# Hand-operated material lift

**Who needs it**
- Fitters of ducts, beams and plant on building sites, who must raise heavy loads to ceiling height without power or a truck.
- One person works it. Two people load it into a van.

**What it is**
- A portable lift with forks and a mast, on wheels, raised by hand.

**Load and reach**
- 450 kg, centred 600 mm ahead of the back of the forks.
- Top of the forks: 170 mm or less when down, at least 2.6 m when up.
- The load stays put when the user lets go, at any height.
- At most 150 N from each hand, and full height within 5 minutes.

**Size and mass**
- Passes a site doorway 2,100 mm high and 900 mm wide with the forks down.
- In use: at most 1,800 mm long.
- In the van: at most 1,000 mm from front to back, when stood upright.
- Goes into a van whose floor is 700 mm up.
- Clears sills 40 mm high between its wheels.
- At most 130 kg.

**Duty and surroundings**
- Level, firm floors. It must not tip with the full load at full height.
- 2,000 lifts at full load.
- Rain, cement dust, -10 to +40 °C; no greasing on site.

**Rules**
- European machinery rules: static proof at 1.5 times the rated load; any lifting rope breaks at no less than 5 times its working pull.

**Business**
- 1,500 a year.
- Factory cost: 900 euros or less.

---

## What the load does to a tall, thin machine

The brief's 450 kg weighs 4,415 N. I work at 4,450 N (454 kg), 610 mm ahead of the fork back, to cover a slightly misplaced load.

- The load stands about 910 mm ahead of the mast's back and 890 ahead of the bolts at its foot. Its moment about them is 4,450 × 0.89 = 4.0 kN m.
- The front wheels must touch the floor beyond the load.
- The doorway limits the lowered mast to 2.1 m, yet the forks must pass 2.6 m.

## Getting 2.6 m out of a 2.1 m doorway

| Question | Options | At the limits | Taken |
|---|---|---|---|
| Mast | One fixed column | Must exceed 2.6 m; fails the doorway | |
| | Two moving stages on a fixed column | Four more rollers and more sag | |
| | One fixed, one lifting column | 1,935 mm each, 2,791 mm of fork travel | Yes |
| Sections | One inside another | A different die for each | |
| | One ahead of another | One die; each stage moves the load 64 mm forward | Yes |
| Lifting order | Carriage and column together | Pull is twice the load: 8.9 kN before friction | |
| | Carriage first, then column | 6.2 kN | Yes |
| Legs | Fixed | About 1,770 mm deep in the van | |
| | Folding | About 830 mm | Yes |

The cost aim settles the second choice: the fixed column, lifting column and carriage are all cut from one aluminium extrusion.

## One rope, two stages

The rope runs from the drum over the fixed column's head, under the lifting column's foot, over its top, round the carriage pulley and up to an anchor on the lifting column. Two parts carry the carriage, so it rises first. When it meets its stops, the column follows. At full height the columns still overlap by 490 mm.

The greatest pull comes as the column rises: 4.45 kN of load, about 0.5 of moving parts and about 1.0 of roller friction, taken as 6.2 kN with pulley losses. A 6.35 mm rope breaks at 31 kN, 5.0 times that. On the pulleys it bends at 102 mm diameter, 16 times its own; on the winch's drum at 72 mm, 11 times. Each pulley bears up to 12.4 kN on a sealed 6208 bearing, good for 19 kN static.

A bought 1,000 kg brake winch pulls 8.5 kN on its second layer. Its load brake holds the load when the cranks are released. Crank torque is 6,200 × 0.0417 / 7 = 37 N m. On two 175 mm cranks that is 106 N a hand, or about 120 with gear losses. A lower ratio would save turns but cost force.

## Rollers that must neither creep nor dent the track

Four rollers, 370 mm apart in height, guide the lifting column: 4,450 × 823 / 370 / 2 = 4.9 kN each, or an estimated 5.5 kN with sag. Contact pressure is √(F·E*/πLR), with 16.65 mm of tread and a 24.5 mm radius. The 6061-T6 track begins to yield at about 440 MPa.

| Roller | Pressure at 5.5 kN | Result |
|---|---|---|
| Acetal | 117 MPa | Creeps under a standing load |
| Steel | About 500 MPa | Dents the track |
| 7075-T6 aluminium | 409 MPa | Taken, but too small for the proof load |

PTFE-lined bushes need no grease. Acetal rings in the rollers' faces guide sideways, so no metal slides on the track. The track has 6 mm walls and 3 mm corner radii where the rollers bend it.

## A base that reaches past the load and folds

The nearest front wheel contact is 1,185 mm ahead of the mast's back, 275 past the load. Legs 150 mm shorter would leave 125, and sag uses about all of that.

Each leg is 100 × 50 × 3 tube, held by a pivot bolt and a 12 mm pin 135 mm ahead of it. A castor pushes up with at most about 2.5 kN, so with the wheel swung ahead the pin sees 2.5 × 1,130 / 135 = 21 kN; it is rated at 68 kN. Two 25 × 2 struts steady the mast 820 mm above its seat bolts. If the seat gave no help, each would pull at most 6.8 kN, or 65 MPa at its bolt hole.

For transport the forks come off, a hooked bar holds the carriage down, and the lift leans back onto two loading wheels.

## Forks that come off

The forks hang on two 16 mm pins, 160 mm apart: 4,450 × 683 / 160 = 19 kN each, against 121 kN. Turned over, they reach about 3.3 m. The tines are 60 × 30 × 4 tube: half the load at 610 mm gives about 165 MPa. Their rounded corners leave grooves beside the fork back, which the weld fills; a fillet laid over them would be thin where the stress is greatest. The carriage's pin holes lean back 1.5 degrees against play and sag.

## Making 1,500 a year

| Pieces | Material | Process | What it asks |
|---|---|---|---|
| Columns, carriage | 6061-T6 | Extrude, saw, rout, drill | One section for all three |
| Rollers | 7075-T6 | Turn, ream, hard anodise | Masked bush seat |
| Guide rings | Acetal | Turn | Chamfers for pressing in |
| Pulleys | 6061-T6 | Turn | Bearing seat with shoulder and lead-in |
| Pulley hubs; roller stubs | C45; stainless 303 | Turn; broach the stubs | Circlip groove; key socket |
| Legs, arms, cross tube, forks | S355 tube | Saw, drill, weld, powder coat | Stock sections, straight or mitred cuts |
| Seat, caps, winch mount, brackets | S235 plate | Laser cut, bend where needed, weld, powder coat | One bend radius for each thickness |
| Pulley mount, hold-down bar | S355 plate | Laser cut, zinc plate; the mount is also bent and drilled | Room for the bend; play in the hook |
| Struts | S235 tube | Flatten ends, pierce, zinc plate | Drain holes |
| Stops | 6061-T6 bar | Saw, drill, tap | Plain blocks |

Bought: winch, rope with swaged eye, bearings, bushes, castors, loading wheels, pins, grips and fasteners.

## Order of assembly

1. Weld and coat the base, legs, forks and winch mount; fit castors and legs.
2. Build pulleys and rollers onto the mast sections, shimming the rollers sideways.
3. Slide the sections together while reeving the rope; fit the last stops.
4. Bolt the mast into its seat, then add the hold-down, winch mount, struts, winch and loading wheels.
5. Clamp and wind the rope, pin on the forks, and cycle empty, then loaded.

## Check against the brief

| Target | Verdict |
|---|---|
| 450 kg at 600 mm; proof at 1.5 times | Missed: by estimate the track fails the proof at its corners and under the rollers, and the fork welds aren't yet calculated for it |
| Forks down, 170 mm | Met: 147 mm at the tips |
| Forks up, 2.6 m | Met: 2.92 m at the heel unloaded; about 2.85 m at loaded tips, by estimate |
| Holds when released | Load brake; to be tested |
| 150 N a hand | About 120 N by estimate; to be tested |
| 5 minutes | 118 turns: 4 minutes at 30 a minute, and at least 24 a minute are needed; to be timed with the full load |
| Doorway, 2,100 × 900 mm | Met: 1,993 mm high, 799 wide, 860 with castors swung outward |
| Length in use, 1,800 mm | Met: 1,746 mm, 1,772 at worst |
| Depth in the van, 1,000 mm | Met: about 830 mm |
| Van floor at 700 mm | The wheels reach it with the lift leaning about 50 degrees; whether two people can load its 120 kg without forks is to be tried |
| Sills, 40 mm | Met: 50 mm |
| 130 kg | Missed: 135.7 kg with rope |
| No tipping | To be tested; the load starts 275 mm inside the nearest front wheel contact, and sag uses about 125 of that, leaving 150 mm and the lift's own weight as the margin |
| 2,000 lifts | Missed until shown: the fork welds aren't yet calculated for them; then to be tested |
| Weather, no greasing | Sealed bearings, lined bushes, coated steel; to be tested |
| Rope factor of 5 | Missed until shown: 5.0 by estimate at 4,450 N with friction, which leaves nothing for heavier tracks and forks; the pull is to be measured with them, and a stronger rope fitted if the factor is under 5 |
| 900 euros | Not costed; one die, stock tube and a bought winch are meant to serve it, but pieces, bought parts and assembly must be priced before release |
| 1,500 a year | The processes above suit it; the hours for 12,000 rollers, 6,000 pulleys and the welding are still to be worked out |

Weak spots:

- The track's inside corners may yield locally at first loading, at an estimated 245 to 290 MPa against 240. Rollers may also bed in at their edges, and the proof load takes their pressure to about 500 MPa, past the 440 at which the track begins to yield. Thicker walls don't lower that: the rollers' tread times radius must grow by (500 / 440)² = 1.3, or more rollers must share the load. Inspect the tracks after the proof load. That load takes the corners to about 370 to 435 MPa, so the track's walls must be thickened until they stay below 240, which adds mass to all three sections. If the stress falls with the square of the thickness, that takes 6 × √(435 / 240) = 8.1 mm; the section, rollers and stops have to be worked out anew around it. The model that follows doesn't have the thicker walls or the changed rollers yet; they, the fork welds and the rope must be settled before its release.
- The fork welds are highly stressed at their corners, even with the grooves filled. A crack here drops the load, so the welds must be calculated for the proof load and 2,000 lifts, and the tubes thickened if they fall short.
- The leg pins can be drawn only with the lift tipped back, because it stands on them.
- The lift is 5.7 kg too heavy, and thicker track walls will make that more. About 2 kg of it is the last 150 mm of the legs, which the margin against tipping needs. I don't thin the track walls or the fork post to save it, because both are already highly stressed. A question for the buyer: may the 130 kg be counted without the forks, which weigh about 16 kg and come off for transport?

design.py (build123d, millimetres) builds the pieces and their assembly, and ends with product, the parts list, where each made piece names the folder of its shop programs. Its other words: bodies: what moves as one, the first standing still; joins: how the copies of a body hold; joints: a tree, each at 0 in the pose drawn; stops: copies that meet at the end of a range; couples: gears, screws, belts and cables; followers: pushed along until they touch; rolls: how it runs on the floor; cables: drawn only; order: each copy with the way it comes from, and how far; show: about six seconds of the product at work; along: threaded on before the wire is fixed; carries: the load of its use; yearly: how many are made in a year; spec: the ratings, loads, sizes and flows of such a product. Part 1 of 3:

FILE: design.py
"""Manual material lift: 454 kg to 2.9 m on two nested columns, raised by a hand winch and one wire rope."""
import math

from build123d import *

# The forks point to -y. A size named _V is measured ahead from the back of the mast, one named _Z up from the floor.
UP, DOWN, AHEAD, BACK, FAR, NEAR = (0, 0, 1), (0, 0, -1), (0, -1, 0), (0, 1, 0), (1, 0, 0), (-1, 0, 0)
SIDES = (-1, 1)
PLAN, SIDE, FRONT = Plane((0, 0, 0), FAR, DOWN), Plane((0, 0, 0), AHEAD, NEAR), Plane.XZ  # sketches in (x, v), (v, z), (x, z)
ABOVE, BELOW = (Align.CENTER, Align.CENTER, Align.MIN), (Align.CENTER, Align.CENTER, Align.MAX)
CLEAR = {6: 6.6, 8: 9, 10: 11, 12: 13}  # clearance holes for bolts
WELD_NUT_HOLE = 12.5  # takes the centring collar of a DIN 929 M10 nut
THIN, THICK, HEAVY = 5, 6, 8  # plate
BEND_R = {2: 2, THIN: 5, THICK: 8, HEAVY: 8}  # inner bend radius for each thickness

# Mast section: two fins behind, a box between them, two roller tracks in front
MAST_W, PITCH, SECTION_GAP = 192, 64, 2
FIN_X, FIN_L, FLANGE, WALL, LIP_X = 61, 56, 6, 6, 69
ROOT_R = 3  # the inside corners that the rollers bend; rollers, stops and cap blocks stay clear of them
BOX_WALL, BOX_VOID = 3, 12.5
FLUTE_R, FLUTE_DEEP, FLUTE_IN, FLUTE_X = 2, 0.7, 10, 18
WEB_V, LIP_V = FIN_L + FLANGE, FIN_L + PITCH - SECTION_GAP
BOX_V = WEB_V - 2 * BOX_WALL - BOX_VOID
TRACK_V, TRACK_X = (FIN_L + LIP_V) / 2, MAST_W / 2 - WALL
FIN_V, FIN_OUT = TRACK_V - PITCH, FIN_X + FLANGE
FOOT_Z, TOP_Z, CARRIAGE_Z, CARRIAGE_L = 50, 1985, 785, 455
COLUMN_L = TOP_Z - FOOT_Z
PLUG_D, PLUG_X, PLUG_H = 22, 35, 315

# Rollers and stops
ROLLER_D, ROLLER_W, ROLLER_PLAY = 49, 20.5, 0.3  # 1 under its track, which is extruded to 0.6 either way
ROLLER_CHAMFER = 2  # on the outer edge, which runs beside the track's rounded corners
ROLLER_RECESS_D, GUIDE_TIGHT, GUIDE_PROUD = 36, 0.08, 0.9  # a plastic ring pressed into each roller's face guides sideways
BUSH_BORE, BUSH_D, BUSH_L, BUSH_LEAD_IN = 20, 23, 15, 1  # PTFE-lined bush in each roller; it is sold oversize for an H7 seat
STUB_D, STUB_L, STUB_HEAD_D, STUB_HEAD, STUB_HOLE = BUSH_BORE - 0.04, 20, 28, 2.5, 10.2  # its screw fits the fin closely
KEY_AF, KEY_DEEP, KEY_PILOT = 12, 5.5, 12.2  # a hexagon key holds the stub while its screw is turned
SHIM_D, SHIM = 30, 1  # 0 to 2 of shims under each stub set the guide ring 0.5 off the side wall
COLUMN_ROLLERS, CARRIAGE_ROLLERS = (55, 425), (30, 425)  # above each section's foot
STOP_W, STOP_DEEP, UP_STOP_H, DOWN_STOP_H, CARRIAGE_STOP_H = 18, 40, 40, 30, 85
STOP_X, STOP_Z = LIP_X + STOP_W / 2, TOP_Z - UP_STOP_H / 2
COLUMN_STOP_H = COLUMN_ROLLERS[0] - (ROLLER_D + DOWN_STOP_H) / 2
COLUMN_RISE = COLUMN_L - UP_STOP_H - COLUMN_ROLLERS[1] - ROLLER_D / 2
CARRIAGE_RISE = TOP_Z - UP_STOP_H - CARRIAGE_Z - CARRIAGE_L
CARRIAGE_FALL = CARRIAGE_Z + CARRIAGE_ROLLERS[0] - FOOT_Z - CARRIAGE_STOP_H - (ROLLER_D + DOWN_STOP_H) / 2

# Rope and pulleys
RATED, ROPE_PULL = 4450, 6200  # newtons on the forks, 610 ahead of their back, and in the rope as the column rises, with friction; each pulley bears twice that
ROPE_D, ROPE_R, PULLEY_D, PULLEY_W, GROOVE_W = 6.35, 51, 114, 20, 7  # 1/4 in rope that breaks at 5 times its pull
BEARING_BORE, BEARING_RING, BEARING_D, BEARING_W, SHOULDER_D = 40, 52.6, 80, 18, 73  # ball bearing 6208, 19 kN static
HUB_D, SEAT_D = BEARING_BORE - 0.02, BEARING_D - 0.04  # the outer ring turns, so its seat is the tight one: P7, which holds to 60 C
COLLAR_D, COLLAR, HUB_END = 48, 5, 4
CIRCLIP_T, CIRCLIP_B, CIRCLIP_GROOVE, CIRCLIP_SLOT = 1.75, 4.4, 37.5, 1.85  # DIN 471 for a 40 shaft
HUB_L = COLLAR + BEARING_W + CIRCLIP_SLOT + HUB_END
HUB_PIN_D, HUB_PIN_L, HUB_PIN_IN, HUB_PIN_R, HUB_PIN_HOLE = 8, 20, 11, 14, 8.2  # two pins take the hub's shear and keep hub and guard from turning
GUARD_T, GUARD_R, GUARD_GAP, GUARD_TAB, GUARD_H, GUARD_ANGLE, GUARD_HOLE_R = 2, 48, 1.5, 20, 24, 45, 34
SEAT_H, PULLEY_WASHER = GUARD_T + COLLAR, 2.5
ROPE_H = SEAT_H + BEARING_W / 2
PULLEY_Z, LOW_PULLEY_H, FILLER_SCREW_H = 1885, 140, 230  # the low pulleys lie between the sections
BAR_T, BAR_W, BAR_END, FILLER_TAIL = 12, 120, 15, 60  # bars inside the box
SKEW, SKEW_X, MOUNT_W, MOUNT_SPINE, MOUNT_ARM, MOUNT_TAB, MOUNT_NOSE = 36, 3, 112, 25, 28, 120, 26  # the mount passes 5 inside the carriage's fins
MOUNT_SCREWS_X, MOUNT_SCREWS_H, MOUNT_WASHER = (-44, 0, 44), (-84, 84), 2  # above and below the window, on both sides of the load
WINDOW_X, WINDOW_W, WINDOW_H, WINDOW_R = -9, 80, 124, 20  # the skew pulley passes through the box here
NOTCH_X, NOTCH_W, NOTCH_H, NOTCH_R = 21, 66, 165, 8  # and the head pulley here
CAP_X, CAP_V, CAP_SKIRT = 37, 79, 36
ANCHOR_V, BLOCK_W, EYE_W, EYE_D, FERRULE_L = 95, 28, 10, 32, 50
ANCHOR_SLEEVE_L = EYE_W + 2  # the rope's eye turns on a sleeve, which the bolt clamps between the near cap's skirt and its block
EYE_X, BLOCK_L = CAP_X + THIN + ANCHOR_SLEEVE_L / 2, TRACK_X - CAP_X - THIN - ANCHOR_SLEEVE_L

# Channels bolted between the fins of the fixed column
CHANNEL_W, CHANNEL_V = 2 * FIN_X - 0.8, 41  # room for bending and paint; the bolts spring the flanges out
FIN_GRIP = FIN_OUT - CHANNEL_W / 2
HEAD_V, HEAD_H, HEAD_TAIL, HEAD_EAVE, HEAD_LUG, HEAD_BOLTS_Z = -40, 190, 35, 25, 45, (1777, 1820, STOP_Z)
HEAD_ROPE_X, HEAD_SKEW, CHEEK_EDGE = 42, 15, 30  # the head pulley is turned toward the middle of the drum
SEAT_V, SEAT_TOP_Z, SEAT_BOLTS_Z = -40, 280, (180, 260)
WINCH_V, WINCH_MOUNT_Z, WINCH_MOUNT_H, MOUNT_BOLTS_Z = -8, 1015, 445, (1080, 1185)

# Base and legs
CROSS, CROSS_WALL, CROSS_Z = 80, 4, 128
DECK_Z = CROSS_Z + CROSS / 2
ARM_W, ARM_H, ARM_WALL, ARM_X, ARM_ANGLE, ARM_L, REAR_CASTOR_L = 40, 80, 4, 30, 43, 450, 430
GUSSET_L, GUSSET_W, GUSSET_H = 105, 35, 45
LEG_W, LEG_H, LEG_WALL, LEG_X, LEG_Z, LEG_V, LEG_END_V = 50, 100, 3, 340, 115, 95, 1130
PIVOT_V, PIVOT_HOLE, LOCK_V, LOCK_Z, LOCK_D, LOCK_HOLE, LOCK_PULL, FOLD = 135, 12.5, 270, 135, 12, 12.2, 71, 100
SOCKET_W, SOCKET_STEP_V, SOCKET_END_V, STRAP_L = LEG_W + 1.5, -5, 375, 70
SPARE_D, SPARE_V, SPARE_Z = 8, 230, 90  # an empty hole in each cheek
PIVOT_SLEEVE_D, PIVOT_SLEEVE_WALL, PIVOT_BORE, PIVOT_SLEEVE_L = 18, 2.5, 18.5, SOCKET_W - 0.4  # the bolt is tightened on it and the leg turns on it
STOW_Z = 150  # in this second hole the pin stands just ahead of the folded leg
STOW_V = PIVOT_V + (LEG_H / 2 + LOCK_D / 2 + 1 + (STOW_Z - LEG_Z) * math.cos(math.radians(FOLD))) / math.sin(math.radians(FOLD))
SOCKET_Z, SOCKET_OUT = LEG_Z - LEG_H / 2 - THICK, SOCKET_W / 2 + THICK
ROOF_L = PIVOT_V - SEAT_V - (LEG_H / 2 - (DECK_Z - LEG_Z) * math.cos(math.radians(FOLD))) / math.sin(math.radians(FOLD))
NOSE_V, NOSE_L, NOSE_PLAY, PAD_EAR, FRONT_CASTOR_V = 1105, 145, 0.6, 12, 1225
CASTOR_W, CASTOR_L, CASTOR_T, CASTOR_HOLES, CASTOR_TRAIL, PAD_END = 115, 100, 4, (90, 76), 40, 55
FRONT_WHEEL_D, FRONT_CASTOR_H, REAR_WHEEL_D, REAR_CASTOR_H = 100, 140, 125, DECK_Z - THICK
TREAD_W, FORK_GAP, FORK_T, RACE_D, RACE_H = 40, 48, 4, 68, 12

# Struts; their ends are placed along the rear arms
STRUT_D, STRUT_WALL, STRUT_FLAT, STRUT_END, STRUT_SHIFT = 25, 2, 50, 18, 10
STRUT_FOOT, STRUT_HEAD = (REAR_CASTOR_L, 285), (10, 1040)
STRUT_L = math.dist(STRUT_FOOT, STRUT_HEAD) + 2 * STRUT_END
VENT_D, VENT_END = 5, 85  # drains the zinc bath
LUG_W, LUG_END, BRACKET_H = 40, 18, 45

# Forks
FORK_W, TINE_L, TINE_W, TINE_H, TINE_HEEL, FORK_WALL, FORK_BACK_W, FORK_BACK_WALL = 580, 720, 30, 60, 24, 4, 40, 6
POST_W, POST_DEEP, POST_WALL, POST_H, POST_TAIL, POST_AHEAD = 120, 50, 5, 380, 10, 6
RIB_PLAY, DRAIN_D = 1, 12  # two ribs in the post take the pull and push of the fork back's top and bottom walls
FORK_PIN_D, FORK_PIN_HOLE, FORK_PIN_V, FORK_PIN_H, FORK_PIN_PITCH, FORK_DROP = 16, 16.5, 98, 65, 160, 112
FORK_SET = 1.5  # the carriage's pin holes lean back, so the tines point up against play and sag, whichever way up they are pinned
BALL = {LOCK_D: (5, 0.9), FORK_PIN_D: (6, 1.2)}  # a detent pin's sprung ball and how far it stands out
LOCK_GRIP, FORK_PIN_GRIP = 2 * SOCKET_OUT + 0.5, MAST_W + 1
SLEEVE_D, SLEEVE_HOLE, PIN_SLEEVE_WALL, PIN_SLEEVE_L = 25, 25.5, 4, 2 * TRACK_X - 2

# Hold-down, on the far side: it is swung onto a stub of the lowered carriage, which is then wound up into its hook
HOLD_X, HOLD_V, HOLD_W, HOLD_BOSS, HOLD_PARK, HOLD_HEEL, CATCH_H = MAST_W / 2 + 2 + THICK, 36, 30, 44, 3, 18, 330
HOOK_R, HOOK_BACK, HOOK_NECK, HOOK_MOUTH, HOOK_POCKET, HOOK_PLAY = 28, 4, 80, 24, 16, 0.5
DISC_D, DISC_BORE, DISC_T, DISCS = 40, 20.4, 1, 7  # 16.1 high when free, they press the bar on its lug with about 950 N
CATCH_REACH = Vector(2 * PITCH + TRACK_V - HOLD_V, CARRIAGE_Z - CARRIAGE_FALL + CATCH_H - CROSS_Z)
HOLD_SWING = HOLD_PARK + CATCH_REACH.get_angle(Vector(0, 1)) + math.degrees(HOOK_PLAY / CATCH_REACH.length)

# Loading wheels and manual tube
WHEEL_ARM_W, WHEEL_ARM_H, WHEEL_ARM_WALL, WHEEL_ARM_L = 40, 60, 3, 265
AXLE_D, AXLE_L, AXLE_V, AXLE_Z, AXLE_SLEEVE_WALL, AXLE_SLEEVE_L = 20, 464, -250, 1095, 2, 130
WHEEL_D, WHEEL_W, WHEEL_PLAY, WHEEL_WASHER, SPRING_PIN_D, SPRING_PIN_L = 150, 50, 0.3, 3, 4, 30
WHEEL_X = AXLE_SLEEVE_L / 2 + WHEEL_WASHER + WHEEL_PLAY + WHEEL_W / 2
SPRING_PIN_X = WHEEL_X + WHEEL_W / 2 + WHEEL_PLAY + WHEEL_WASHER + SPRING_PIN_D / 2
AXLE_PIN_X = 45  # a third pin keeps the axle, and so the handles, from turning
GRIP_D, GRIP_L, STRETCH = 26, 105, 0.03  # soft grips and plugs hold by their stretch
MANUAL_D, MANUAL_WALL, MANUAL_L, MANUAL_Z = 45, 2, 280, 390
CLIP_X, CLIP_W, CLIP_T, CLIP_TAB, CLIP_HOLE = 50, 17, 2.8, 2.2, 32
SPACER_D, SPACER_WALL, SPACER_L = 12, 2.5, 42
RIVET_HOLE, RIVET_HEAD_D, RIVET_HEAD, RIVET_L, RIVET_THREAD = 9, 13, 1.5, 14, 6.5  # blind rivet nut M6
MANUAL_V = BOX_V - RIVET_HEAD - SPACER_L - CLIP_T - MANUAL_D / 2

# Brake winch, bought
DRUM_X, DRUM_V, DRUM_Z, DRUM_D, DRUM_W, DRUM_FLANGE, WINCH_T, WINCH_SHAFT = 6, -86, 1343, 66, 70, 124, 4, 16
LAYER_R = [DRUM_D / 2 + k * ROPE_D for k in (0.5, 1.37)]  # four turns stay on the drum; the column rises on the second layer
WIND_R = sum(LAYER_R) / 2
MODULE, PINION_TEETH, WINCH_RATIO, GEAR_SHIFT, GEAR_W, COVER_R, COVER_DEEP = 2, 10, 7, 0.4, 16, 76, 20  # the gears under the cover
SHAFT_Z = DRUM_Z - MODULE * PINION_TEETH * (WINCH_RATIO + 1) / 2
CRANK_R, CRANK_LEAN, CRANK_HUBS_X, CRANK_X, CRANK_GRIP = 175, 10, (81, 60), 150, 100  # 25 or more clear of the loading wheels and the handles
WINCH_SIDE, WINCH_FOOT_Z, WINCH_TOP_Z = DRUM_W / 2 + 5, 1195, 1443
WINCH_BOLTS_X, WINCH_BOLTS_Z = (DRUM_X - 25, DRUM_X + 25), (WINCH_FOOT_Z + 18, WINCH_TOP_Z - 18)


def at(x=0, v=0, z=0, axis=UP):
    """A place whose own z runs along axis; if that is level, its own y points up."""
    return Plane((x, -v, z), FAR if axis[2] else Vector(UP).cross(Vector(axis)), axis).location


def pair(x, v, heights):
    """Places on both sides of the lift that look outward, the near side first."""
    return [at(s * x, v, z, (s, 0, 0)) for s in SIDES for z in heights]


def beyond(places, grip):
    """The places of nuts on the bolts at these places."""
    return [place * at(z=-grip, axis=DOWN) for place in places]


def holes(places, d, depth, piece=Location()):
    return [(piece.inverse() * place, d, depth) for place in places]


def drill(table):
    for place, d, depth in table:
        with Locations(place):
            Cylinder(d / 2, depth, align=BELOW, mode=Mode.SUBTRACT)


def drill_blind(table):
    """Holes that end in the drill's point."""
    drill(table)
    for place, d, depth in table:
        with Locations(place * at(z=-depth, axis=DOWN)):
            Cone(d / 2, 0, 0.3 * d, align=ABOVE, mode=Mode.SUBTRACT)


def strip(points, t):
    """The section of sheet that is bent along these points, which lie in its middle."""
    with BuildSketch() as section:
        with BuildLine():
            FilletPolyline(*points, radius=BEND_R[t] + t / 2)
        trace(line_width=t)
    return section.sketch


def channel(w, h, t):
    """The section of a bent channel with its back on the x axis."""
    with BuildSketch() as section:
        with Locations((0, h)):
            RectangleRounded(w, 2 * h, BEND_R[t] + t)
            RectangleRounded(w - 2 * t, 2 * (h - t), BEND_R[t], mode=Mode.SUBTRACT)
        split(bisect_by=Plane.XZ.offset(-h))
    return section.sketch


def box_tube(plane, w, h, wall, length, table=()):
    with BuildPart() as tube:
        with BuildSketch(plane):
            RectangleRounded(w, h, 2 * wall)
            RectangleRounded(w - 2 * wall, h - 2 * wall, wall, mode=Mode.SUBTRACT)
        extrude(amount=length)
        drill(table)
    return tube.part


def ring(d, bore, length, align=ABOVE):
    with BuildPart() as part:
        Cylinder(d / 2, length, align=align)
        Hole(bore / 2)
    return part.part


# Where things sit
FIXED, LIFTING, CARRIAGE = at(z=FOOT_Z), at(v=PITCH, z=FOOT_Z), at(v=2 * PITCH, z=CARRIAGE_Z)
MOVING = (LIFTING, CARRIAGE)
STUBS = [section * place for section, heights in zip(MOVING, (COLUMN_ROLLERS, CARRIAGE_ROLLERS)) for place in pair(FIN_OUT, FIN_V, heights)]
SKEW_PULLEY = LIFTING * at(SKEW_X, WEB_V, PULLEY_Z - FOOT_Z) * Rot(Z=-SKEW) * at(v=ROPE_H, axis=BACK)
LOW_PULLEYS = [section * at(0, BOX_V, LOW_PULLEY_H, BACK) * Rot(Z=180) for section in MOVING]
HEAD_PULLEY = at(HEAD_ROPE_X, PITCH + BOX_V - ROPE_H, PULLEY_Z) * Rot(Z=HEAD_SKEW) * at(-ROPE_H, -ROPE_R, 0, FAR)
PULLEYS = [HEAD_PULLEY, SKEW_PULLEY, *LOW_PULLEYS]  # head, skew, foot, carriage
PIN_PAIR = [Pos(Y=s * HUB_PIN_R) for s in SIDES]
HUB_PINS = [place * pin for place in PULLEYS for pin in PIN_PAIR]
TOP_PULLEY_BOLTS, LOW_PULLEY_BOLTS = beyond(PULLEYS[:2], HEAVY), beyond(LOW_PULLEYS, WEB_V - BOX_V)
FILLER_SCREWS = [section * at(0, WEB_V, FILLER_SCREW_H, AHEAD) for section in MOVING]
PLUGS = [section * at(PLUG_X, WEB_V, PLUG_H, AHEAD) for section in MOVING]
MOUNT_SCREWS = [at(x, PITCH + WEB_V + HEAVY, PULLEY_Z + h, AHEAD) for h in MOUNT_SCREWS_H for x in MOUNT_SCREWS_X]
STOP_SCREWS = [FIXED * at(s * STOP_X, FIN_L, COLUMN_STOP_H, BACK) for s in SIDES] + [LIFTING * at(s * STOP_X, LIP_V, CARRIAGE_STOP_H, AHEAD) for s in SIDES]
UP_STOPS, ANCHOR_BOLTS = pair(TRACK_X, TRACK_V, [STOP_Z]), pair(MAST_W / 2, PITCH + ANCHOR_V, [STOP_Z])
ANCHOR_NUTS, ROPE_EYE = beyond(ANCHOR_BOLTS, MAST_W / 2 - CAP_X), at(-EYE_X, PITCH + ANCHOR_V, STOP_Z, NEAR)
STOP_BOLTS = [place * Pos(Z=WALL + THIN) for place in UP_STOPS]
HEAD_BOLTS, SEAT_BOLTS, MOUNT_BOLTS = (pair(FIN_OUT, FIN_V, heights) for heights in (HEAD_BOLTS_Z, SEAT_BOLTS_Z, MOUNT_BOLTS_Z))
WINCH_BOLTS = [at(x, WINCH_V - WINCH_T, z, BACK) for x in WINCH_BOLTS_X for z in WINCH_BOLTS_Z]
HEAD, SEAT, WINCH_MOUNT = at(v=HEAD_V, z=TOP_Z - HEAD_H), at(v=SEAT_V, z=DECK_Z - CROSS), at(v=WINCH_V, z=WINCH_MOUNT_Z)
ARMS = [at(s * ARM_X, SEAT_V) * Rot(Z=-s * ARM_ANGLE) for s in SIDES]  # each runs along its own y
GUSSETS = [arm * at(s * ARM_W / 2, -GUSSET_L, DECK_Z, (0, -s, 0)) for s, arm in zip(SIDES, ARMS)]
LEGS = [at(s * LEG_X, LEG_V, LEG_Z) for s in SIDES]
PIVOTS = pair(LEG_X + SOCKET_OUT, PIVOT_V, [LEG_Z])
LOCKS = pair(LEG_X + SOCKET_OUT, LOCK_V, [LOCK_Z])
CASTORS = [at(s * LEG_X, FRONT_CASTOR_V, FRONT_CASTOR_H) for s in SIDES] + [arm * at(v=-REAR_CASTOR_L, z=REAR_CASTOR_H) for arm in ARMS]
SWIVELS = [Pos(place.position) for place in CASTORS]
CASTOR_AXLES = [place * at(0, CASTOR_TRAIL, d / 2 - place.position.Z, FAR) for place, d in zip(SWIVELS, [FRONT_WHEEL_D] * 2 + [REAR_WHEEL_D] * 2)]
CASTOR_BOLTS = [place * hole * Pos(Z=THICK) for place in CASTORS for hole in GridLocations(*CASTOR_HOLES, 2, 2).local_locations]
STRUT_SLOPE = math.degrees(math.atan2(STRUT_FOOT[0] - STRUT_HEAD[0], STRUT_HEAD[1] - STRUT_FOOT[1]))
STRUTS = [arm * Pos(s * STRUT_SHIFT, *STRUT_FOOT) * Rot(X=STRUT_SLOPE) * Pos(Z=-STRUT_END) for s, arm in zip(SIDES, ARMS)]
LUGS = [arm * at(s * (STRUT_SHIFT - STRUT_WALL), -STRUT_FOOT[0], STRUT_FOOT[1], (-s, 0, 0)) for s, arm in zip(SIDES, ARMS)]

FOOT_BOLTS = beyond(LUGS, 2 * STRUT_WALL)
EAR_BOLTS = [arm * at(s * (STRUT_SHIFT + STRUT_WALL + THIN), -STRUT_HEAD[0], STRUT_HEAD[1], (s, 0, 0)) for s, arm in zip(SIDES, ARMS)]
BRACKET, WHEEL_ARM = at(v=WINCH_V, z=STRUT_HEAD[1]), at(v=WINCH_V - WHEEL_ARM_L, z=AXLE_Z)
FORK = CARRIAGE * at(v=FORK_PIN_V, z=FORK_PIN_H) * Rot(X=-FORK_SET)
FORK_HOLES = [FORK * place for place in pair(MAST_W / 2, 0, (0, FORK_PIN_PITCH))]
FORK_PINS = FORK_HOLES[:2]
POST, FORK_HEEL = FORK * at(v=POST_AHEAD, z=-FORK_DROP - TINE_H / 2 - POST_TAIL), FORK * at(v=POST_AHEAD + POST_DEEP / 2, z=-FORK_DROP)

POST_RIBS = [POST * at(v=RIB_PLAY / 2, z=POST_TAIL + h) for h in (TINE_H - THIN, 0)]
HOLD, CATCH = at(HOLD_X, HOLD_V, CROSS_Z, FAR), CARRIAGE * at(MAST_W / 2, TRACK_V, CATCH_H, FAR)
HOLD_BOLTS = beyond([HOLD], THICK) + beyond([CATCH], WALL)
AXLE, WHEELS = at(0, AXLE_V, AXLE_Z, FAR), pair(WHEEL_X, AXLE_V, [AXLE_Z])
SPRING_PINS = [at(x, AXLE_V, AXLE_Z + SPRING_PIN_L / 2) for x in (-SPRING_PIN_X, SPRING_PIN_X, AXLE_PIN_X)]
CLIPS = [at(s * CLIP_X, MANUAL_V, MANUAL_Z, FAR) for s in SIDES]
RIVET_NUTS = [at(s * CLIP_X, BOX_V, MANUAL_Z - CLIP_HOLE, BACK) for s in SIDES]
CLIP_SCREWS = [place * Pos(Z=RIVET_HEAD + SPACER_L + CLIP_TAB) for place in RIVET_NUTS]
DRUM, SHAFT = at(DRUM_X, DRUM_V, DRUM_Z, FAR), at(0, DRUM_V, SHAFT_Z, FAR) * Rot(Z=-CRANK_LEAN)
CRANK_GRIPS = [SHAFT * at(0, s * CRANK_R, s * CRANK_X, (0, 0, s)) for s in SIDES]


def sunk(places, depth):
    return [place * Pos(Z=-depth) for place in places]


def hub_holes(place, depth, piece=Location()):
    """For the bolt and the two pins of a pulley's hub."""
    return holes([place], CLEAR[12], depth, piece) + holes([place * pin for pin in PIN_PAIR], HUB_PIN_HOLE, depth, piece)


def moving_holes(k):
    """What the lifting column (0) and the carriage (1) have in common."""
    return (holes(STUBS[4 * k:4 * k + 4], STUB_HOLE, FLANGE, MOVING[k]) + holes([LOW_PULLEY_BOLTS[k]], CLEAR[12], WEB_V - BOX_V, MOVING[k])
            + holes(HUB_PINS[2 * k + 4:2 * k + 6], HUB_PIN_HOLE, BOX_WALL, MOVING[k])
            + holes([FILLER_SCREWS[k]], CLEAR[8], BOX_WALL, MOVING[k]) + holes([PLUGS[k]], PLUG_D, BOX_WALL, MOVING[k]))


# Drilled holes (place, diameter, depth) and tapped ones (place, thread, depth), each in its piece's coordinates
FIXED_HOLES = (holes(HEAD_BOLTS + SEAT_BOLTS + MOUNT_BOLTS, CLEAR[10], FLANGE, FIXED) + holes(sunk(STOP_BOLTS, THIN), CLEAR[10], WALL, FIXED)
               + holes(STOP_SCREWS[:2], CLEAR[8], FLANGE, FIXED) + holes(RIVET_NUTS, RIVET_HOLE, BOX_WALL, FIXED))
LIFTING_HOLES = (moving_holes(0) + holes(sunk(MOUNT_SCREWS, HEAVY), CLEAR[10], BOX_WALL, LIFTING)
                 + holes(ANCHOR_BOLTS, CLEAR[12], WALL, LIFTING) + holes(STOP_SCREWS[2:], CLEAR[8], FLANGE, LIFTING))
CARRIAGE_HOLES = moving_holes(1) + holes(FORK_HOLES, FORK_PIN_HOLE, WALL, CARRIAGE) + holes([CATCH], STUB_HOLE, WALL, CARRIAGE)
FILLER_HOLES, HEAD_CHEEK_HOLES = hub_holes(at(axis=AHEAD), BAR_T), hub_holes(at(), HEAVY)
FILLER_TAPS = holes([at(z=FILLER_SCREW_H - LOW_PULLEY_H, axis=AHEAD)], 8, BAR_T)
NUT_BAR_TAPS = holes([at(x, axis=AHEAD) for x in MOUNT_SCREWS_X], 10, BAR_T)
BLOCK_HOLES = holes([at()], CLEAR[12], BLOCK_L)
HUB_HOLES = holes(beyond(PIN_PAIR, 0), HUB_PIN_D, HUB_PIN_IN + 1)
STUB_PILOT = holes([at(z=STUB_L)], KEY_PILOT, KEY_DEEP + 1)
UP_STOP_TAPS, DOWN_STOP_TAPS = holes([at()], 10, STOP_W), holes([at()], 8, STOP_DEEP)
MOUNT = at(v=PITCH + WEB_V, z=PULLEY_Z)
MOUNT_HOLES = hub_holes(TOP_PULLEY_BOLTS[1], HEAVY, MOUNT) + holes(MOUNT_SCREWS, CLEAR[10], HEAVY, MOUNT)
HEAD_HOLES, SEAT_HOLES = holes(sunk(HEAD_BOLTS, FIN_GRIP), WELD_NUT_HOLE, THIN, HEAD), holes(sunk(SEAT_BOLTS, FIN_GRIP), WELD_NUT_HOLE, THICK, SEAT)
WINCH_MOUNT_HOLES = holes(sunk(MOUNT_BOLTS, FIN_GRIP) + sunk(WINCH_BOLTS, WINCH_T), WELD_NUT_HOLE, THIN, WINCH_MOUNT)
LEG_HOLES = holes(sunk(PIVOTS[:1], SOCKET_OUT - LEG_W / 2), PIVOT_BORE, LEG_W, LEGS[0]) + holes(sunk(LOCKS[:1], SOCKET_OUT - LEG_W / 2), LOCK_HOLE, LEG_W, LEGS[0])
CHEEK_HOLES = holes([at(THICK / 2, LOCK_V, LOCK_Z, FAR), at(THICK / 2, STOW_V, STOW_Z, FAR)], LOCK_HOLE, THICK)  # drilled in line after welding
SLEEVE_LIFT = Pos(Z=(SLEEVE_HOLE - SLEEVE_D) / 2)  # a sleeve is welded lying on the floor of its hole
POST_HOLES = holes([SLEEVE_LIFT * place for place in sunk(FORK_PINS, (MAST_W - POST_W) / 2)], SLEEVE_HOLE, POST_W, POST)
WHEEL_ARM_HOLES = holes([SLEEVE_LIFT * AXLE * Pos(Z=WHEEL_ARM_W / 2)], SLEEVE_HOLE, WHEEL_ARM_W, WHEEL_ARM)
AXLE_HOLES = holes(sunk(SPRING_PINS, (SPRING_PIN_L - AXLE_D) / 2), SPRING_PIN_D, AXLE_D, AXLE)
AXLE_SLEEVE_HOLES = holes(sunk(SPRING_PINS[2:], (SPRING_PIN_L - SLEEVE_D) / 2), SPRING_PIN_D + 0.1, SLEEVE_D, AXLE)


# Mast
def mast_section():
    with BuildSketch() as section:
        Polygon((0, BOX_V), (FIN_X, BOX_V), (FIN_X, 0), (FIN_OUT, 0), (FIN_OUT, FIN_L), (MAST_W / 2, FIN_L), (MAST_W / 2, LIP_V), (LIP_X, LIP_V),
                (LIP_X, LIP_V - FLANGE), (TRACK_X, LIP_V - FLANGE), (TRACK_X, WEB_V), (0, WEB_V), align=None)
        fillet(section.vertices().group_by(Axis.X)[-1], 3)
        proud = FLUTE_R - FLUTE_DEEP
        with Locations((MAST_W / 2 + proud, FIN_L + FLUTE_IN), (MAST_W / 2 + proud, LIP_V - FLUTE_IN), (FLUTE_X, WEB_V + proud)):
            Circle(FLUTE_R, mode=Mode.SUBTRACT)
        roots = [(FIN_OUT, FIN_L), (TRACK_X, WEB_V), (TRACK_X, LIP_V - FLANGE)]
        edges = [(FIN_X, BOX_V), (FIN_X, 0), (FIN_OUT, 0), (LIP_X, LIP_V), (LIP_X, LIP_V - FLANGE)]
        for corners, radius in ((roots, ROOT_R), (edges, 1)):
            fillet([section.vertices().sort_by_distance(corner)[0] for corner in corners], radius)
        mirror(about=Plane.YZ)
        with Locations((0, (BOX_V + WEB_V) / 2)):
            RectangleRounded(2 * FIN_X, BOX_VOID, 1, mode=Mode.SUBTRACT)
    return section.sketch


def column(length, table, opening=None):
    """A length of the section; an opening (x, height, width, length, radius) goes through its box."""
    with BuildPart() as part:
        with BuildSketch(PLAN):
            add(mast_section())
        extrude(amount=-length)
        drill(table)
        if opening:
            with BuildSketch(FRONT):
                with Locations(opening[:2]):
                    RectangleRounded(*opening[2:])
            extrude(amount=WEB_V, mode=Mode.SUBTRACT)
    return part.part


NOTCH = (NOTCH_X, COLUMN_L, NOTCH_W, 2 * NOTCH_H, NOTCH_R)
WINDOW = (WINDOW_X, PULLEY_Z - FOOT_Z, WINDOW_W, WINDOW_H, WINDOW_R)


def make_fixed_column():
    return column(COLUMN_L, FIXED_HOLES, NOTCH)


def make_lifting_column():
    return column(COLUMN_L, LIFTING_HOLES, WINDOW)


def make_carriage():
    return column(CARRIAGE_L, CARRIAGE_HOLES)


ROLLER_RECESS = ROLLER_W - STUB_L + STUB_HEAD + ROLLER_PLAY
GUIDE_D, GUIDE_BORE, GUIDE_T = ROLLER_RECESS_D + GUIDE_TIGHT, STUB_HEAD_D + 1, ROLLER_RECESS + GUIDE_PROUD
EDGE = 0.5  # chamfer on turned pieces


def make_roller():
    with BuildPart() as roller:  # hard-anodised aluminium: it takes no flat under a standing load, and gives enough to spare the track
        Cylinder(ROLLER_D / 2, ROLLER_W, align=ABOVE)
        chamfer(roller.edges().sort_by(Axis.Z)[0], EDGE)
        chamfer(roller.edges().sort_by(Axis.Z)[-1], ROLLER_CHAMFER)
        with Locations((0, 0, ROLLER_W)):
            CounterBoreHole(BUSH_D / 2, ROLLER_RECESS_D / 2, ROLLER_RECESS)
        with Locations((0, 0, ROLLER_W - ROLLER_RECESS)):
            Cone(BUSH_D / 2, (BUSH_D + EDGE) / 2, BUSH_LEAD_IN, align=BELOW, mode=Mode.SUBTRACT)
    return roller.part


def make_guide_ring():
    with BuildPart() as guide:  # slides on the track's side wall, which also shuts it in, and keeps the roller and the stub off it
        Cylinder(GUIDE_D / 2, GUIDE_T, align=ABOVE)
        chamfer(guide.edges().filter_by(GeomType.CIRCLE), EDGE)
        Hole(GUIDE_BORE / 2)
    return guide.part


def make_roller_stub():
    with BuildPart() as stub:
        Cylinder(STUB_D / 2, STUB_L, align=ABOVE)
        with Locations((0, 0, STUB_L)):
            Cylinder(STUB_HEAD_D / 2, STUB_HEAD, align=BELOW)
        chamfer(stub.edges().sort_by(Axis.Z)[0], EDGE)
        Hole(10 / 2)
        drill_blind(STUB_PILOT)
        with BuildSketch(Plane.XY.offset(STUB_L)):
            RegularPolygon(KEY_AF / 2, 6, major_radius=False)
        extrude(amount=-KEY_DEEP, mode=Mode.SUBTRACT)
    return stub.part


def make_pulley_hub():
    with BuildPart() as hub:
        Cylinder(HUB_D / 2, HUB_L, align=ABOVE)
        Cylinder(COLLAR_D / 2, COLLAR, align=ABOVE)
        chamfer(hub.edges().sort_by(Axis.Z)[-1], EDGE)
        with Locations((0, 0, COLLAR + BEARING_W)):
            add(ring(COLLAR_D, CIRCLIP_GROOVE, CIRCLIP_SLOT), mode=Mode.SUBTRACT)
        Hole(12 / 2)
        drill_blind(HUB_HOLES)
    return hub.part


GROOVE_R, GROOVE_FLARE = ROPE_R + (GROOVE_W - ROPE_D) / 2, 1.5  # the centre of the groove's arc; its mouth is wider by the flare
LEAD_IN = 1.5  # for pressing in the bearing


def make_pulley():
    with BuildPart() as pulley:  # its shoulder lies between the bearing and the guard, so it can't walk off
        Cylinder(PULLEY_D / 2, PULLEY_W, align=ABOVE)
        with BuildSketch(Plane.XZ):
            with Locations((GROOVE_R, BEARING_W / 2)):
                Circle(GROOVE_W / 2)
                Polygon((0, -GROOVE_W / 2), (PULLEY_D / 2 - GROOVE_R, -GROOVE_W / 2 - GROOVE_FLARE),
                        (PULLEY_D / 2 - GROOVE_R, GROOVE_W / 2 + GROOVE_FLARE), (0, GROOVE_W / 2), align=None)
        revolve(axis=Axis.Z, mode=Mode.SUBTRACT)
        with Locations(at(axis=DOWN)):
            CounterBoreHole(SHOULDER_D / 2, SEAT_D / 2, BEARING_W)
        Cone(SEAT_D / 2 + EDGE, SEAT_D / 2, LEAD_IN, align=ABOVE, mode=Mode.SUBTRACT)
    return pulley.part


def make_pulley_guard():
    tab = PULLEY_D / 2 + GUARD_GAP + GUARD_T / 2
    with BuildPart() as guard:
        with BuildSketch():
            Circle(GUARD_R)
            with PolarLocations(GUARD_HOLE_R, 3, 30):
                Circle(4, mode=Mode.SUBTRACT)
        extrude(amount=GUARD_T)
        for s in SIDES:  # tabs over the rim keep the rope in the groove
            with BuildSketch(Plane.YZ.rotated((0, 0, s * GUARD_ANGLE))):
                add(strip([(GUARD_R - 5, GUARD_T / 2), (tab, GUARD_T / 2), (tab, GUARD_H)], GUARD_T))
            extrude(amount=GUARD_TAB / 2, both=True)
        drill(hub_holes(at(z=GUARD_T), GUARD_T))
    return guard.part


def make_pulley_mount():
    turn, middle, gap = math.radians(SKEW), ROPE_H + HEAVY / 2, 2 * MOUNT_SCREWS_H[1] - MOUNT_ARM
    knee = SKEW_X + (HEAVY / 2 * math.cos(turn) - middle) / math.sin(turn)
    nose = Vector(SKEW_X, 0) + Vector(MOUNT_NOSE, middle).rotate(Axis.Z, SKEW)
    with BuildPart() as mount:
        with BuildSketch(FRONT):  # two arms reach across the box, above and below the window
            RectangleRounded(MOUNT_W, gap + 2 * MOUNT_ARM, 6)
            with Locations((MOUNT_SPINE, 0)):
                RectangleRounded(MOUNT_W, gap, 4, mode=Mode.SUBTRACT)
        extrude(amount=HEAVY)
        with BuildSketch(PLAN):
            add(strip([(-MOUNT_W / 2, HEAVY / 2), (knee, HEAVY / 2), nose], HEAVY))
        extrude(amount=MOUNT_TAB / 2, both=True)
        tip = mount.faces().sort_by_distance((nose.X, -nose.Y, 0))[0]
        fillet(tip.edges().sort_by(SortBy.LENGTH)[:2], MOUNT_NOSE + 10)
        drill(MOUNT_HOLES)
    return mount.part


def bar(low, high, table):
    with BuildPart() as part:
        with Locations((0, BAR_T / 2, low - BAR_END)):
            Box(BAR_W, BAR_T, high - low + 2 * BAR_END, align=ABOVE)
        drill(table)
    return part.part


def make_nut_bar():
    return bar(0, 0, NUT_BAR_TAPS)  # held from the column's end, or through the window, while the screws are started


def make_filler_bar():
    return bar(-FILLER_TAIL, FILLER_SCREW_H - LOW_PULLEY_H, FILLER_HOLES + FILLER_TAPS)  # spreads the pulley's moment to the sides of the box


def make_up_stop():
    with BuildPart() as stop:
        Box(STOP_DEEP, UP_STOP_H, STOP_W, align=BELOW)
        drill(UP_STOP_TAPS)
    return stop.part


def make_down_stop():
    with BuildPart() as stop:
        Box(STOP_W, DOWN_STOP_H, STOP_DEEP, align=BELOW)
        drill(DOWN_STOP_TAPS)
    return stop.part

def cap(s):
    """Closes one track of the lifting column."""
    inner, front = CAP_X + THIN + BEND_R[THIN] + 2, LIP_V + BEND_R[THIN] + THIN / 2
    with BuildPart() as part:
        with BuildSketch(FRONT.offset(CAP_V)):
            add(strip([(s * MAST_W / 2, THIN / 2), (s * (CAP_X + THIN / 2), THIN / 2), (s * (CAP_X + THIN / 2), -CAP_SKIRT)], THIN))
        extrude(amount=LIP_V - 2 - CAP_V)
        with BuildSketch(SIDE.offset(-s * inner)):
            add(strip([(FIN_L, THIN / 2), (front, THIN / 2), (front, -CAP_SKIRT)], THIN))
        extrude(amount=-s * (MAST_W / 2 - inner))
        drill(holes([at(s * (CAP_X + THIN), ANCHOR_V, -UP_STOP_H / 2, (s, 0, 0))], CLEAR[12], THIN))
    return part.part


def make_near_cap():
    return cap(-1)


def make_far_cap():
    return cap(1)


def make_cap_block():
    with BuildPart() as block:  # welded under each cap, along its rear side: it stops the carriage's fin and holds the bolt on which the rope hangs
        Box(BLOCK_W, UP_STOP_H, BLOCK_L, align=BELOW)
        drill(BLOCK_HOLES)
    return block.part


def make_anchor_sleeve():
    return ring(PIVOT_SLEEVE_D, PIVOT_SLEEVE_D - 2 * PIVOT_SLEEVE_WALL, ANCHOR_SLEEVE_L, Align.CENTER)

def fin_channel(place, height, t, table, tail=0):
    """A channel whose flanges reach between the fins; they may run on below its back by a tail."""
    deep = CHANNEL_V + place.position.Y
    with BuildPart() as part:
        with BuildSketch(PLAN):
            add(channel(CHANNEL_W, deep, t))
        extrude(amount=-height)
        if tail:
            with Locations(*pair(CHANNEL_W / 2, deep - CHANNEL_V / 2, [-tail / 2])):
                Box(CHANNEL_V, tail, t, align=BELOW)
        drill(table)
    return part.part


def make_head_channel():
    return fin_channel(HEAD, HEAD_H, THIN, HEAD_HOLES, HEAD_TAIL)


def make_head_plate():
    ear = TRACK_V + HEAD_LUG / 2
    with BuildPart() as plate:
        with BuildSketch(PLAN) as outline:
            Polygon((0, HEAD_V - HEAD_EAVE), (FIN_OUT, HEAD_V - HEAD_EAVE), (FIN_OUT, 0), (MAST_W / 2, FIN_L), (MAST_W / 2, ear),
                    (LIP_X + 1, ear), (LIP_X + 1, WEB_V - 2), (0, WEB_V - 2), align=None)
            fillet(outline.vertices().group_by(Axis.Y)[0].sort_by(Axis.X)[-1], 6)
            mirror(about=Plane.YZ)
        extrude(amount=-HEAVY)
    return plate.part


def make_head_lug():
    with BuildPart() as lug:
        with Locations((0, HEAVY / 2)):
            Box(HEAD_LUG, UP_STOP_H + HEAVY, THIN, align=BELOW)
        fillet(lug.edges().filter_by(Axis.Z).group_by(Axis.Y)[0], 6)
        Hole(CLEAR[10] / 2)
    return lug.part


def make_head_cheek():
    back, top = (-HEAD_PULLEY.position.Y - HEAD_V - THIN) / math.cos(math.radians(HEAD_SKEW)), TOP_Z - PULLEY_Z
    with BuildPart() as cheek:
        with BuildSketch() as outline:
            Polygon((-CHEEK_EDGE, -CHEEK_EDGE), (back, -CHEEK_EDGE), (back, top), (-CHEEK_EDGE / 3, top), align=None)
            fillet(outline.vertices().sort_by(Axis.X)[0], 10)
        extrude(amount=-HEAVY)
        drill(HEAD_CHEEK_HOLES)
    return cheek.part


# Base and legs
def make_cross_tube():
    half = LEG_X + SOCKET_W / 2
    return box_tube(SIDE.offset(-half), CROSS, CROSS, CROSS_WALL, 2 * half)


def make_mast_seat():
    return fin_channel(SEAT, SEAT_TOP_Z - SEAT.position.Z, THICK, SEAT_HOLES)


def make_rear_arm():
    with BuildPart() as arm:
        add(box_tube(FRONT.offset(-ARM_L), ARM_W, ARM_H, ARM_WALL, ARM_L + ARM_W))
        split(bisect_by=FRONT.rotated((0, 0, -ARM_ANGLE)), keep=Keep.BOTTOM)  # mitred against the seat
    return arm.part


def make_arm_gusset():
    with BuildPart() as gusset:
        with BuildSketch():
            Polygon((0, 0), (GUSSET_W, 0), (GUSSET_W, THICK), (THICK, GUSSET_H), (0, GUSSET_H), align=None)
        extrude(amount=THICK)
    return gusset.part


def socket_cheek(back):
    under = DECK_Z - CROSS
    with BuildPart() as cheek:
        with BuildSketch(SIDE) as outline:
            Polygon((back, under), (SOCKET_STEP_V, under), (SOCKET_STEP_V, SOCKET_Z), (SOCKET_END_V, SOCKET_Z), (SOCKET_END_V, DECK_Z), (back, DECK_Z), align=None)
            fillet(outline.vertices().group_by(Axis.X)[1], 4)
            with Locations((PIVOT_V, LEG_Z)):
                Circle(PIVOT_HOLE / 2, mode=Mode.SUBTRACT)
            with Locations((SPARE_V, SPARE_Z)):
                Circle(SPARE_D / 2, mode=Mode.SUBTRACT)
        extrude(amount=THICK / 2, both=True)
        drill(CHEEK_HOLES)
    return cheek.part


def make_outer_cheek():
    return socket_cheek(SEAT_V - CROSS)  # also closes the cross tube


def make_inner_cheek():
    return socket_cheek(SEAT_V)


def make_socket_roof():
    with BuildPart() as roof:  # the folded leg leans on its front edge, past upright
        Box(SOCKET_W, ROOF_L, THICK, align=(Align.CENTER, Align.MAX, Align.MAX))
    return roof.part


def make_socket_strap():
    with BuildPart() as strap:  # stops the leg as it is let down; under load the pin holds it
        Box(SOCKET_W, STRAP_L, THICK, align=(Align.CENTER, Align.MIN, Align.MIN))
    return strap.part


def make_leg():
    return box_tube(FRONT, LEG_W, LEG_H, LEG_WALL, LEG_END_V - LEG_V, LEG_HOLES)


def make_pivot_sleeve():
    return ring(PIVOT_SLEEVE_D, PIVOT_SLEEVE_D - 2 * PIVOT_SLEEVE_WALL, PIVOT_SLEEVE_L, Align.CENTER)


def make_leg_nose():
    with BuildPart() as nose:
        with BuildSketch(FRONT):
            add(channel(LEG_W + NOSE_PLAY + 2 * THIN, LEG_Z + LEG_H / 2 + THIN - FRONT_CASTOR_H - THICK, THIN), rotation=180)
        extrude(amount=NOSE_L)
    return nose.part


def castor_pad(back, ears=0):
    with BuildPart() as pad:
        with BuildSketch():
            with Locations((0, (back - PAD_END) / 2)):
                RectangleRounded(CASTOR_W, back + PAD_END, 8)
            if ears:  # welded along the sides of the leg
                with Locations(*[(s * (LEG_W + NOSE_PLAY + PAD_EAR) / 2, back + ears / 2) for s in SIDES]):
                    Rectangle(PAD_EAR, ears)
            with GridLocations(*CASTOR_HOLES, 2, 2):
                Circle(CLEAR[8] / 2, mode=Mode.SUBTRACT)
        extrude(amount=THICK)
    return pad.part


def make_front_pad():
    return castor_pad(FRONT_CASTOR_V - LEG_END_V, LEG_END_V - NOSE_V)


def make_rear_pad():
    return castor_pad(PAD_END)


def make_strut_lug():
    with BuildPart() as lug:
        with BuildSketch() as outline:
            with Locations((0, LUG_END)):
                Rectangle(LUG_W, STRUT_FOOT[1] + LUG_END - DECK_Z - ARM_H, align=(Align.CENTER, Align.MAX))
            fillet(outline.vertices().group_by(Axis.Y)[-1], 10)
            Circle(CLEAR[10] / 2, mode=Mode.SUBTRACT)
        extrude(amount=THICK)
    return lug.part


def make_strut():
    wide, blend = math.pi * (STRUT_D - STRUT_WALL) / 2 + STRUT_WALL, 1.2 * STRUT_D
    with BuildPart() as strut:
        with BuildSketch():  # the pressed end
            SlotOverall(wide, 2 * STRUT_WALL, rotation=90)
        extrude(amount=STRUT_FLAT)
        for inset, mode in ((0, Mode.ADD), (2 * STRUT_WALL - 0.1, Mode.SUBTRACT)):
            with BuildSketch(Plane.XY.offset(STRUT_FLAT)):
                SlotOverall(wide - inset, 2 * STRUT_WALL - inset, rotation=90)
            with BuildSketch(Plane.XY.offset(STRUT_FLAT + blend)):
                SlotOverall(STRUT_D - inset + 0.01, STRUT_D - inset, rotation=90)
            loft(mode=mode)
        with Locations((0, 0, STRUT_FLAT + blend)):
            add(ring(STRUT_D, STRUT_D - 2 * STRUT_WALL, STRUT_L / 2 - STRUT_FLAT - blend))
        drill(holes([at(STRUT_WALL, 0, STRUT_END, FAR)], CLEAR[10], 2 * STRUT_WALL) + holes([at(STRUT_D / 2, 0, VENT_END, FAR)], VENT_D, 2 * STRUT_WALL))
        mirror(about=Plane.XY.offset(STRUT_L / 2))
    return strut.part


# Hold-down
def make_hold_down_lug():
    back = HOLD_V - SEAT_V
    with BuildPart() as lug:
        with BuildSketch() as outline:
            Polygon((-HOLD_BOSS / 2, -HOLD_BOSS / 2), (back, -CROSS / 2), (back, CROSS / 2), (-HOLD_BOSS / 2, HOLD_BOSS / 2), align=None)
            fillet(outline.vertices().group_by(Axis.X)[0], 12)
            Circle(CLEAR[10] / 2, mode=Mode.SUBTRACT)
        extrude(amount=-THICK)
    return lug.part


def make_hold_down_bar():
    reach, slot, heel = CATCH_REACH.length, STUB_D + 2 * HOOK_PLAY, HOLD_V - SEAT_V + HOLD_HEEL
    with BuildSketch() as hook:
        Polygon((-HOLD_W / 2, 0), (HOLD_W / 2, 0), (HOLD_W / 2, reach - HOOK_NECK), (HOOK_BACK + HOOK_R, reach), (HOOK_BACK + HOOK_R, reach + HOOK_POCKET),
                (HOOK_BACK - HOOK_R, reach + HOOK_POCKET), (HOOK_BACK - HOOK_R, reach), (-HOLD_W / 2, reach - HOOK_NECK), align=None)
        with Locations((HOOK_BACK, reach + HOOK_POCKET)):
            Circle(HOOK_R)
        with Locations((0, reach + HOOK_POCKET / 2)):
            SlotCenterToCenter(HOOK_POCKET, slot, rotation=90, mode=Mode.SUBTRACT)
        with Locations((-HOOK_R, reach)):
            Rectangle(2 * HOOK_R, HOOK_MOUTH, mode=Mode.SUBTRACT)
    with BuildPart() as part:
        with BuildSketch():
            add(hook.sketch, rotation=-HOLD_PARK)
            Circle(HOLD_BOSS / 2)
            Polygon((0, CROSS / 2), (heel, CROSS / 2), (heel, CROSS / 2 + HOLD_W / 2), (0, CROSS / 2 + HOLD_W), align=None)  # parked, it leans back on the cross tube
            Circle(BUSH_BORE / 2 + 0.2, mode=Mode.SUBTRACT)
        extrude(amount=THICK)
    return part.part


# Winch mount
def make_winch_mount():
    return fin_channel(WINCH_MOUNT, WINCH_MOUNT_H, THIN, WINCH_MOUNT_HOLES)


def make_strut_bracket():
    tip = (BRACKET.inverse() * ARMS[1] * Pos(STRUT_SHIFT + STRUT_WALL + THIN / 2, STRUT_HEAD[0] + LUG_END)).position
    knee = tip.X - (tip.Y - THIN / 2) * math.tan(math.radians(ARM_ANGLE))
    with BuildPart() as bracket:
        with BuildSketch():
            add(strip([(-tip.X, tip.Y), (-knee, THIN / 2), (knee, THIN / 2), (tip.X, tip.Y)], THIN))
        extrude(amount=BRACKET_H / 2, both=True)
        drill(holes(EAR_BOLTS, CLEAR[10], THIN, BRACKET))
    return bracket.part


def make_wheel_arm():
    return box_tube(FRONT, WHEEL_ARM_W, WHEEL_ARM_H, WHEEL_ARM_WALL, WHEEL_ARM_L, WHEEL_ARM_HOLES)


def make_axle_sleeve():
    with BuildPart() as sleeve:
        add(ring(SLEEVE_D, SLEEVE_D - 2 * AXLE_SLEEVE_WALL, AXLE_SLEEVE_L, Align.CENTER))
        drill(AXLE_SLEEVE_HOLES)
    return sleeve.part


def make_axle():
    with BuildPart() as axle:
        Cylinder(AXLE_D / 2, AXLE_L)
        drill(AXLE_HOLES)
    return axle.part


def make_clip_spacer():
    return ring(SPACER_D, SPACER_D - 2 * SPACER_WALL, SPACER_L)


def make_manual_tube():
    return ring(MANUAL_D, MANUAL_D - 2 * MANUAL_WALL, MANUAL_L, Align.CENTER)


# Forks
def make_fork_post():
    return box_tube(Plane.XY, POST_W, POST_DEEP, POST_WALL, POST_H, POST_HOLES)  # open at both ends, so it drains


def make_post_rib():
    with BuildPart() as rib:
        with BuildSketch():
            RectangleRounded(POST_W - 2 * POST_WALL - RIB_PLAY, POST_DEEP - 2 * POST_WALL - RIB_PLAY, POST_WALL + RIB_PLAY)
            Circle(DRAIN_D / 2, mode=Mode.SUBTRACT)
        extrude(amount=THIN)
    return rib.part


def make_pin_sleeve():
    return ring(SLEEVE_D, SLEEVE_D - 2 * PIN_SLEEVE_WALL, PIN_SLEEVE_L, Align.CENTER)


def make_fork_back():
    return box_tube(SIDE.offset(TINE_W - FORK_W / 2), FORK_BACK_W, TINE_H, FORK_BACK_WALL, FORK_W - 2 * TINE_W)  # welded all round to the post and to each tine, filling the grooves at the tines' rounded corners


def make_tine():
    return box_tube(FRONT, TINE_W, TINE_H, FORK_WALL, TINE_L)


# Standard parts
HEX = {8: (13, 5.3, 6.8, 9.2), 10: (16, 6.4, 8.4, 11.4), 12: (18, 7.5, 10.8, 14.4)}  # across flats; height of head, nut, lock nut
BUTTON = {6: (10.5, 3.3, 4), 8: (14, 4.4, 5), 10: (17.5, 5.5, 6)}  # head, its height, key


def bolt(d, length):
    with BuildPart() as part:
        with BuildSketch():
            RegularPolygon(HEX[d][0] / 2, 6, major_radius=False)
        extrude(amount=HEX[d][1])
        Cylinder(d / 2, length, align=BELOW)
    return part.part


def button_screw(d, length):
    head, high, key = BUTTON[d]
    with BuildPart() as part:
        Cone(head / 2, key * 0.7, high, align=ABOVE)
        with BuildSketch(Plane.XY.offset(high)):
            RegularPolygon(key / 2, 6, major_radius=False)
        extrude(amount=-0.6 * high, mode=Mode.SUBTRACT)
        Cylinder(d / 2, length, align=BELOW)
    return part.part


def nut(d, lock=True):
    with BuildPart() as part:
        with BuildSketch():
            RegularPolygon(HEX[d][0] / 2, 6, major_radius=False)
        extrude(amount=HEX[d][2])
        if lock:
            Cylinder(0.45 * HEX[d][0], HEX[d][3], align=ABOVE)
        Hole(d / 2)
    return part.part


def make_weld_nut():
    with BuildPart() as part:  # drawn with its three pips melted down
        with BuildSketch():
            RegularPolygon(17 / 2, 6, major_radius=False)
        extrude(amount=8)
        Cylinder(WELD_NUT_HOLE / 2 - 0.05, 1.15, align=BELOW)
        Hole(10 / 2)
    return part.part


def make_circlip():
    with BuildPart() as clip:  # without its plier lugs
        add(ring(CIRCLIP_GROOVE + 2 * CIRCLIP_B, CIRCLIP_GROOVE, CIRCLIP_T))
        Box(5.6, CIRCLIP_GROOVE, CIRCLIP_T, align=(Align.CENTER, Align.MAX, Align.MIN), mode=Mode.SUBTRACT)
    return clip.part


def make_disc_springs():
    step = (STUB_L - STUB_HEAD - THICK - DISC_T) / DISCS
    zigzag = [((DISC_D, DISC_BORE)[k % 2] / 2, k * step) for k in range(DISCS + 1)]
    with BuildPart() as stack:  # drawn as one
        with BuildSketch(Plane.XZ):
            for edges in zip(zigzag, zigzag[1:]):
                Polygon(*edges, *[(r, z + DISC_T) for r, z in edges[::-1]], align=None)
        revolve(axis=Axis.Z)
    return stack.part
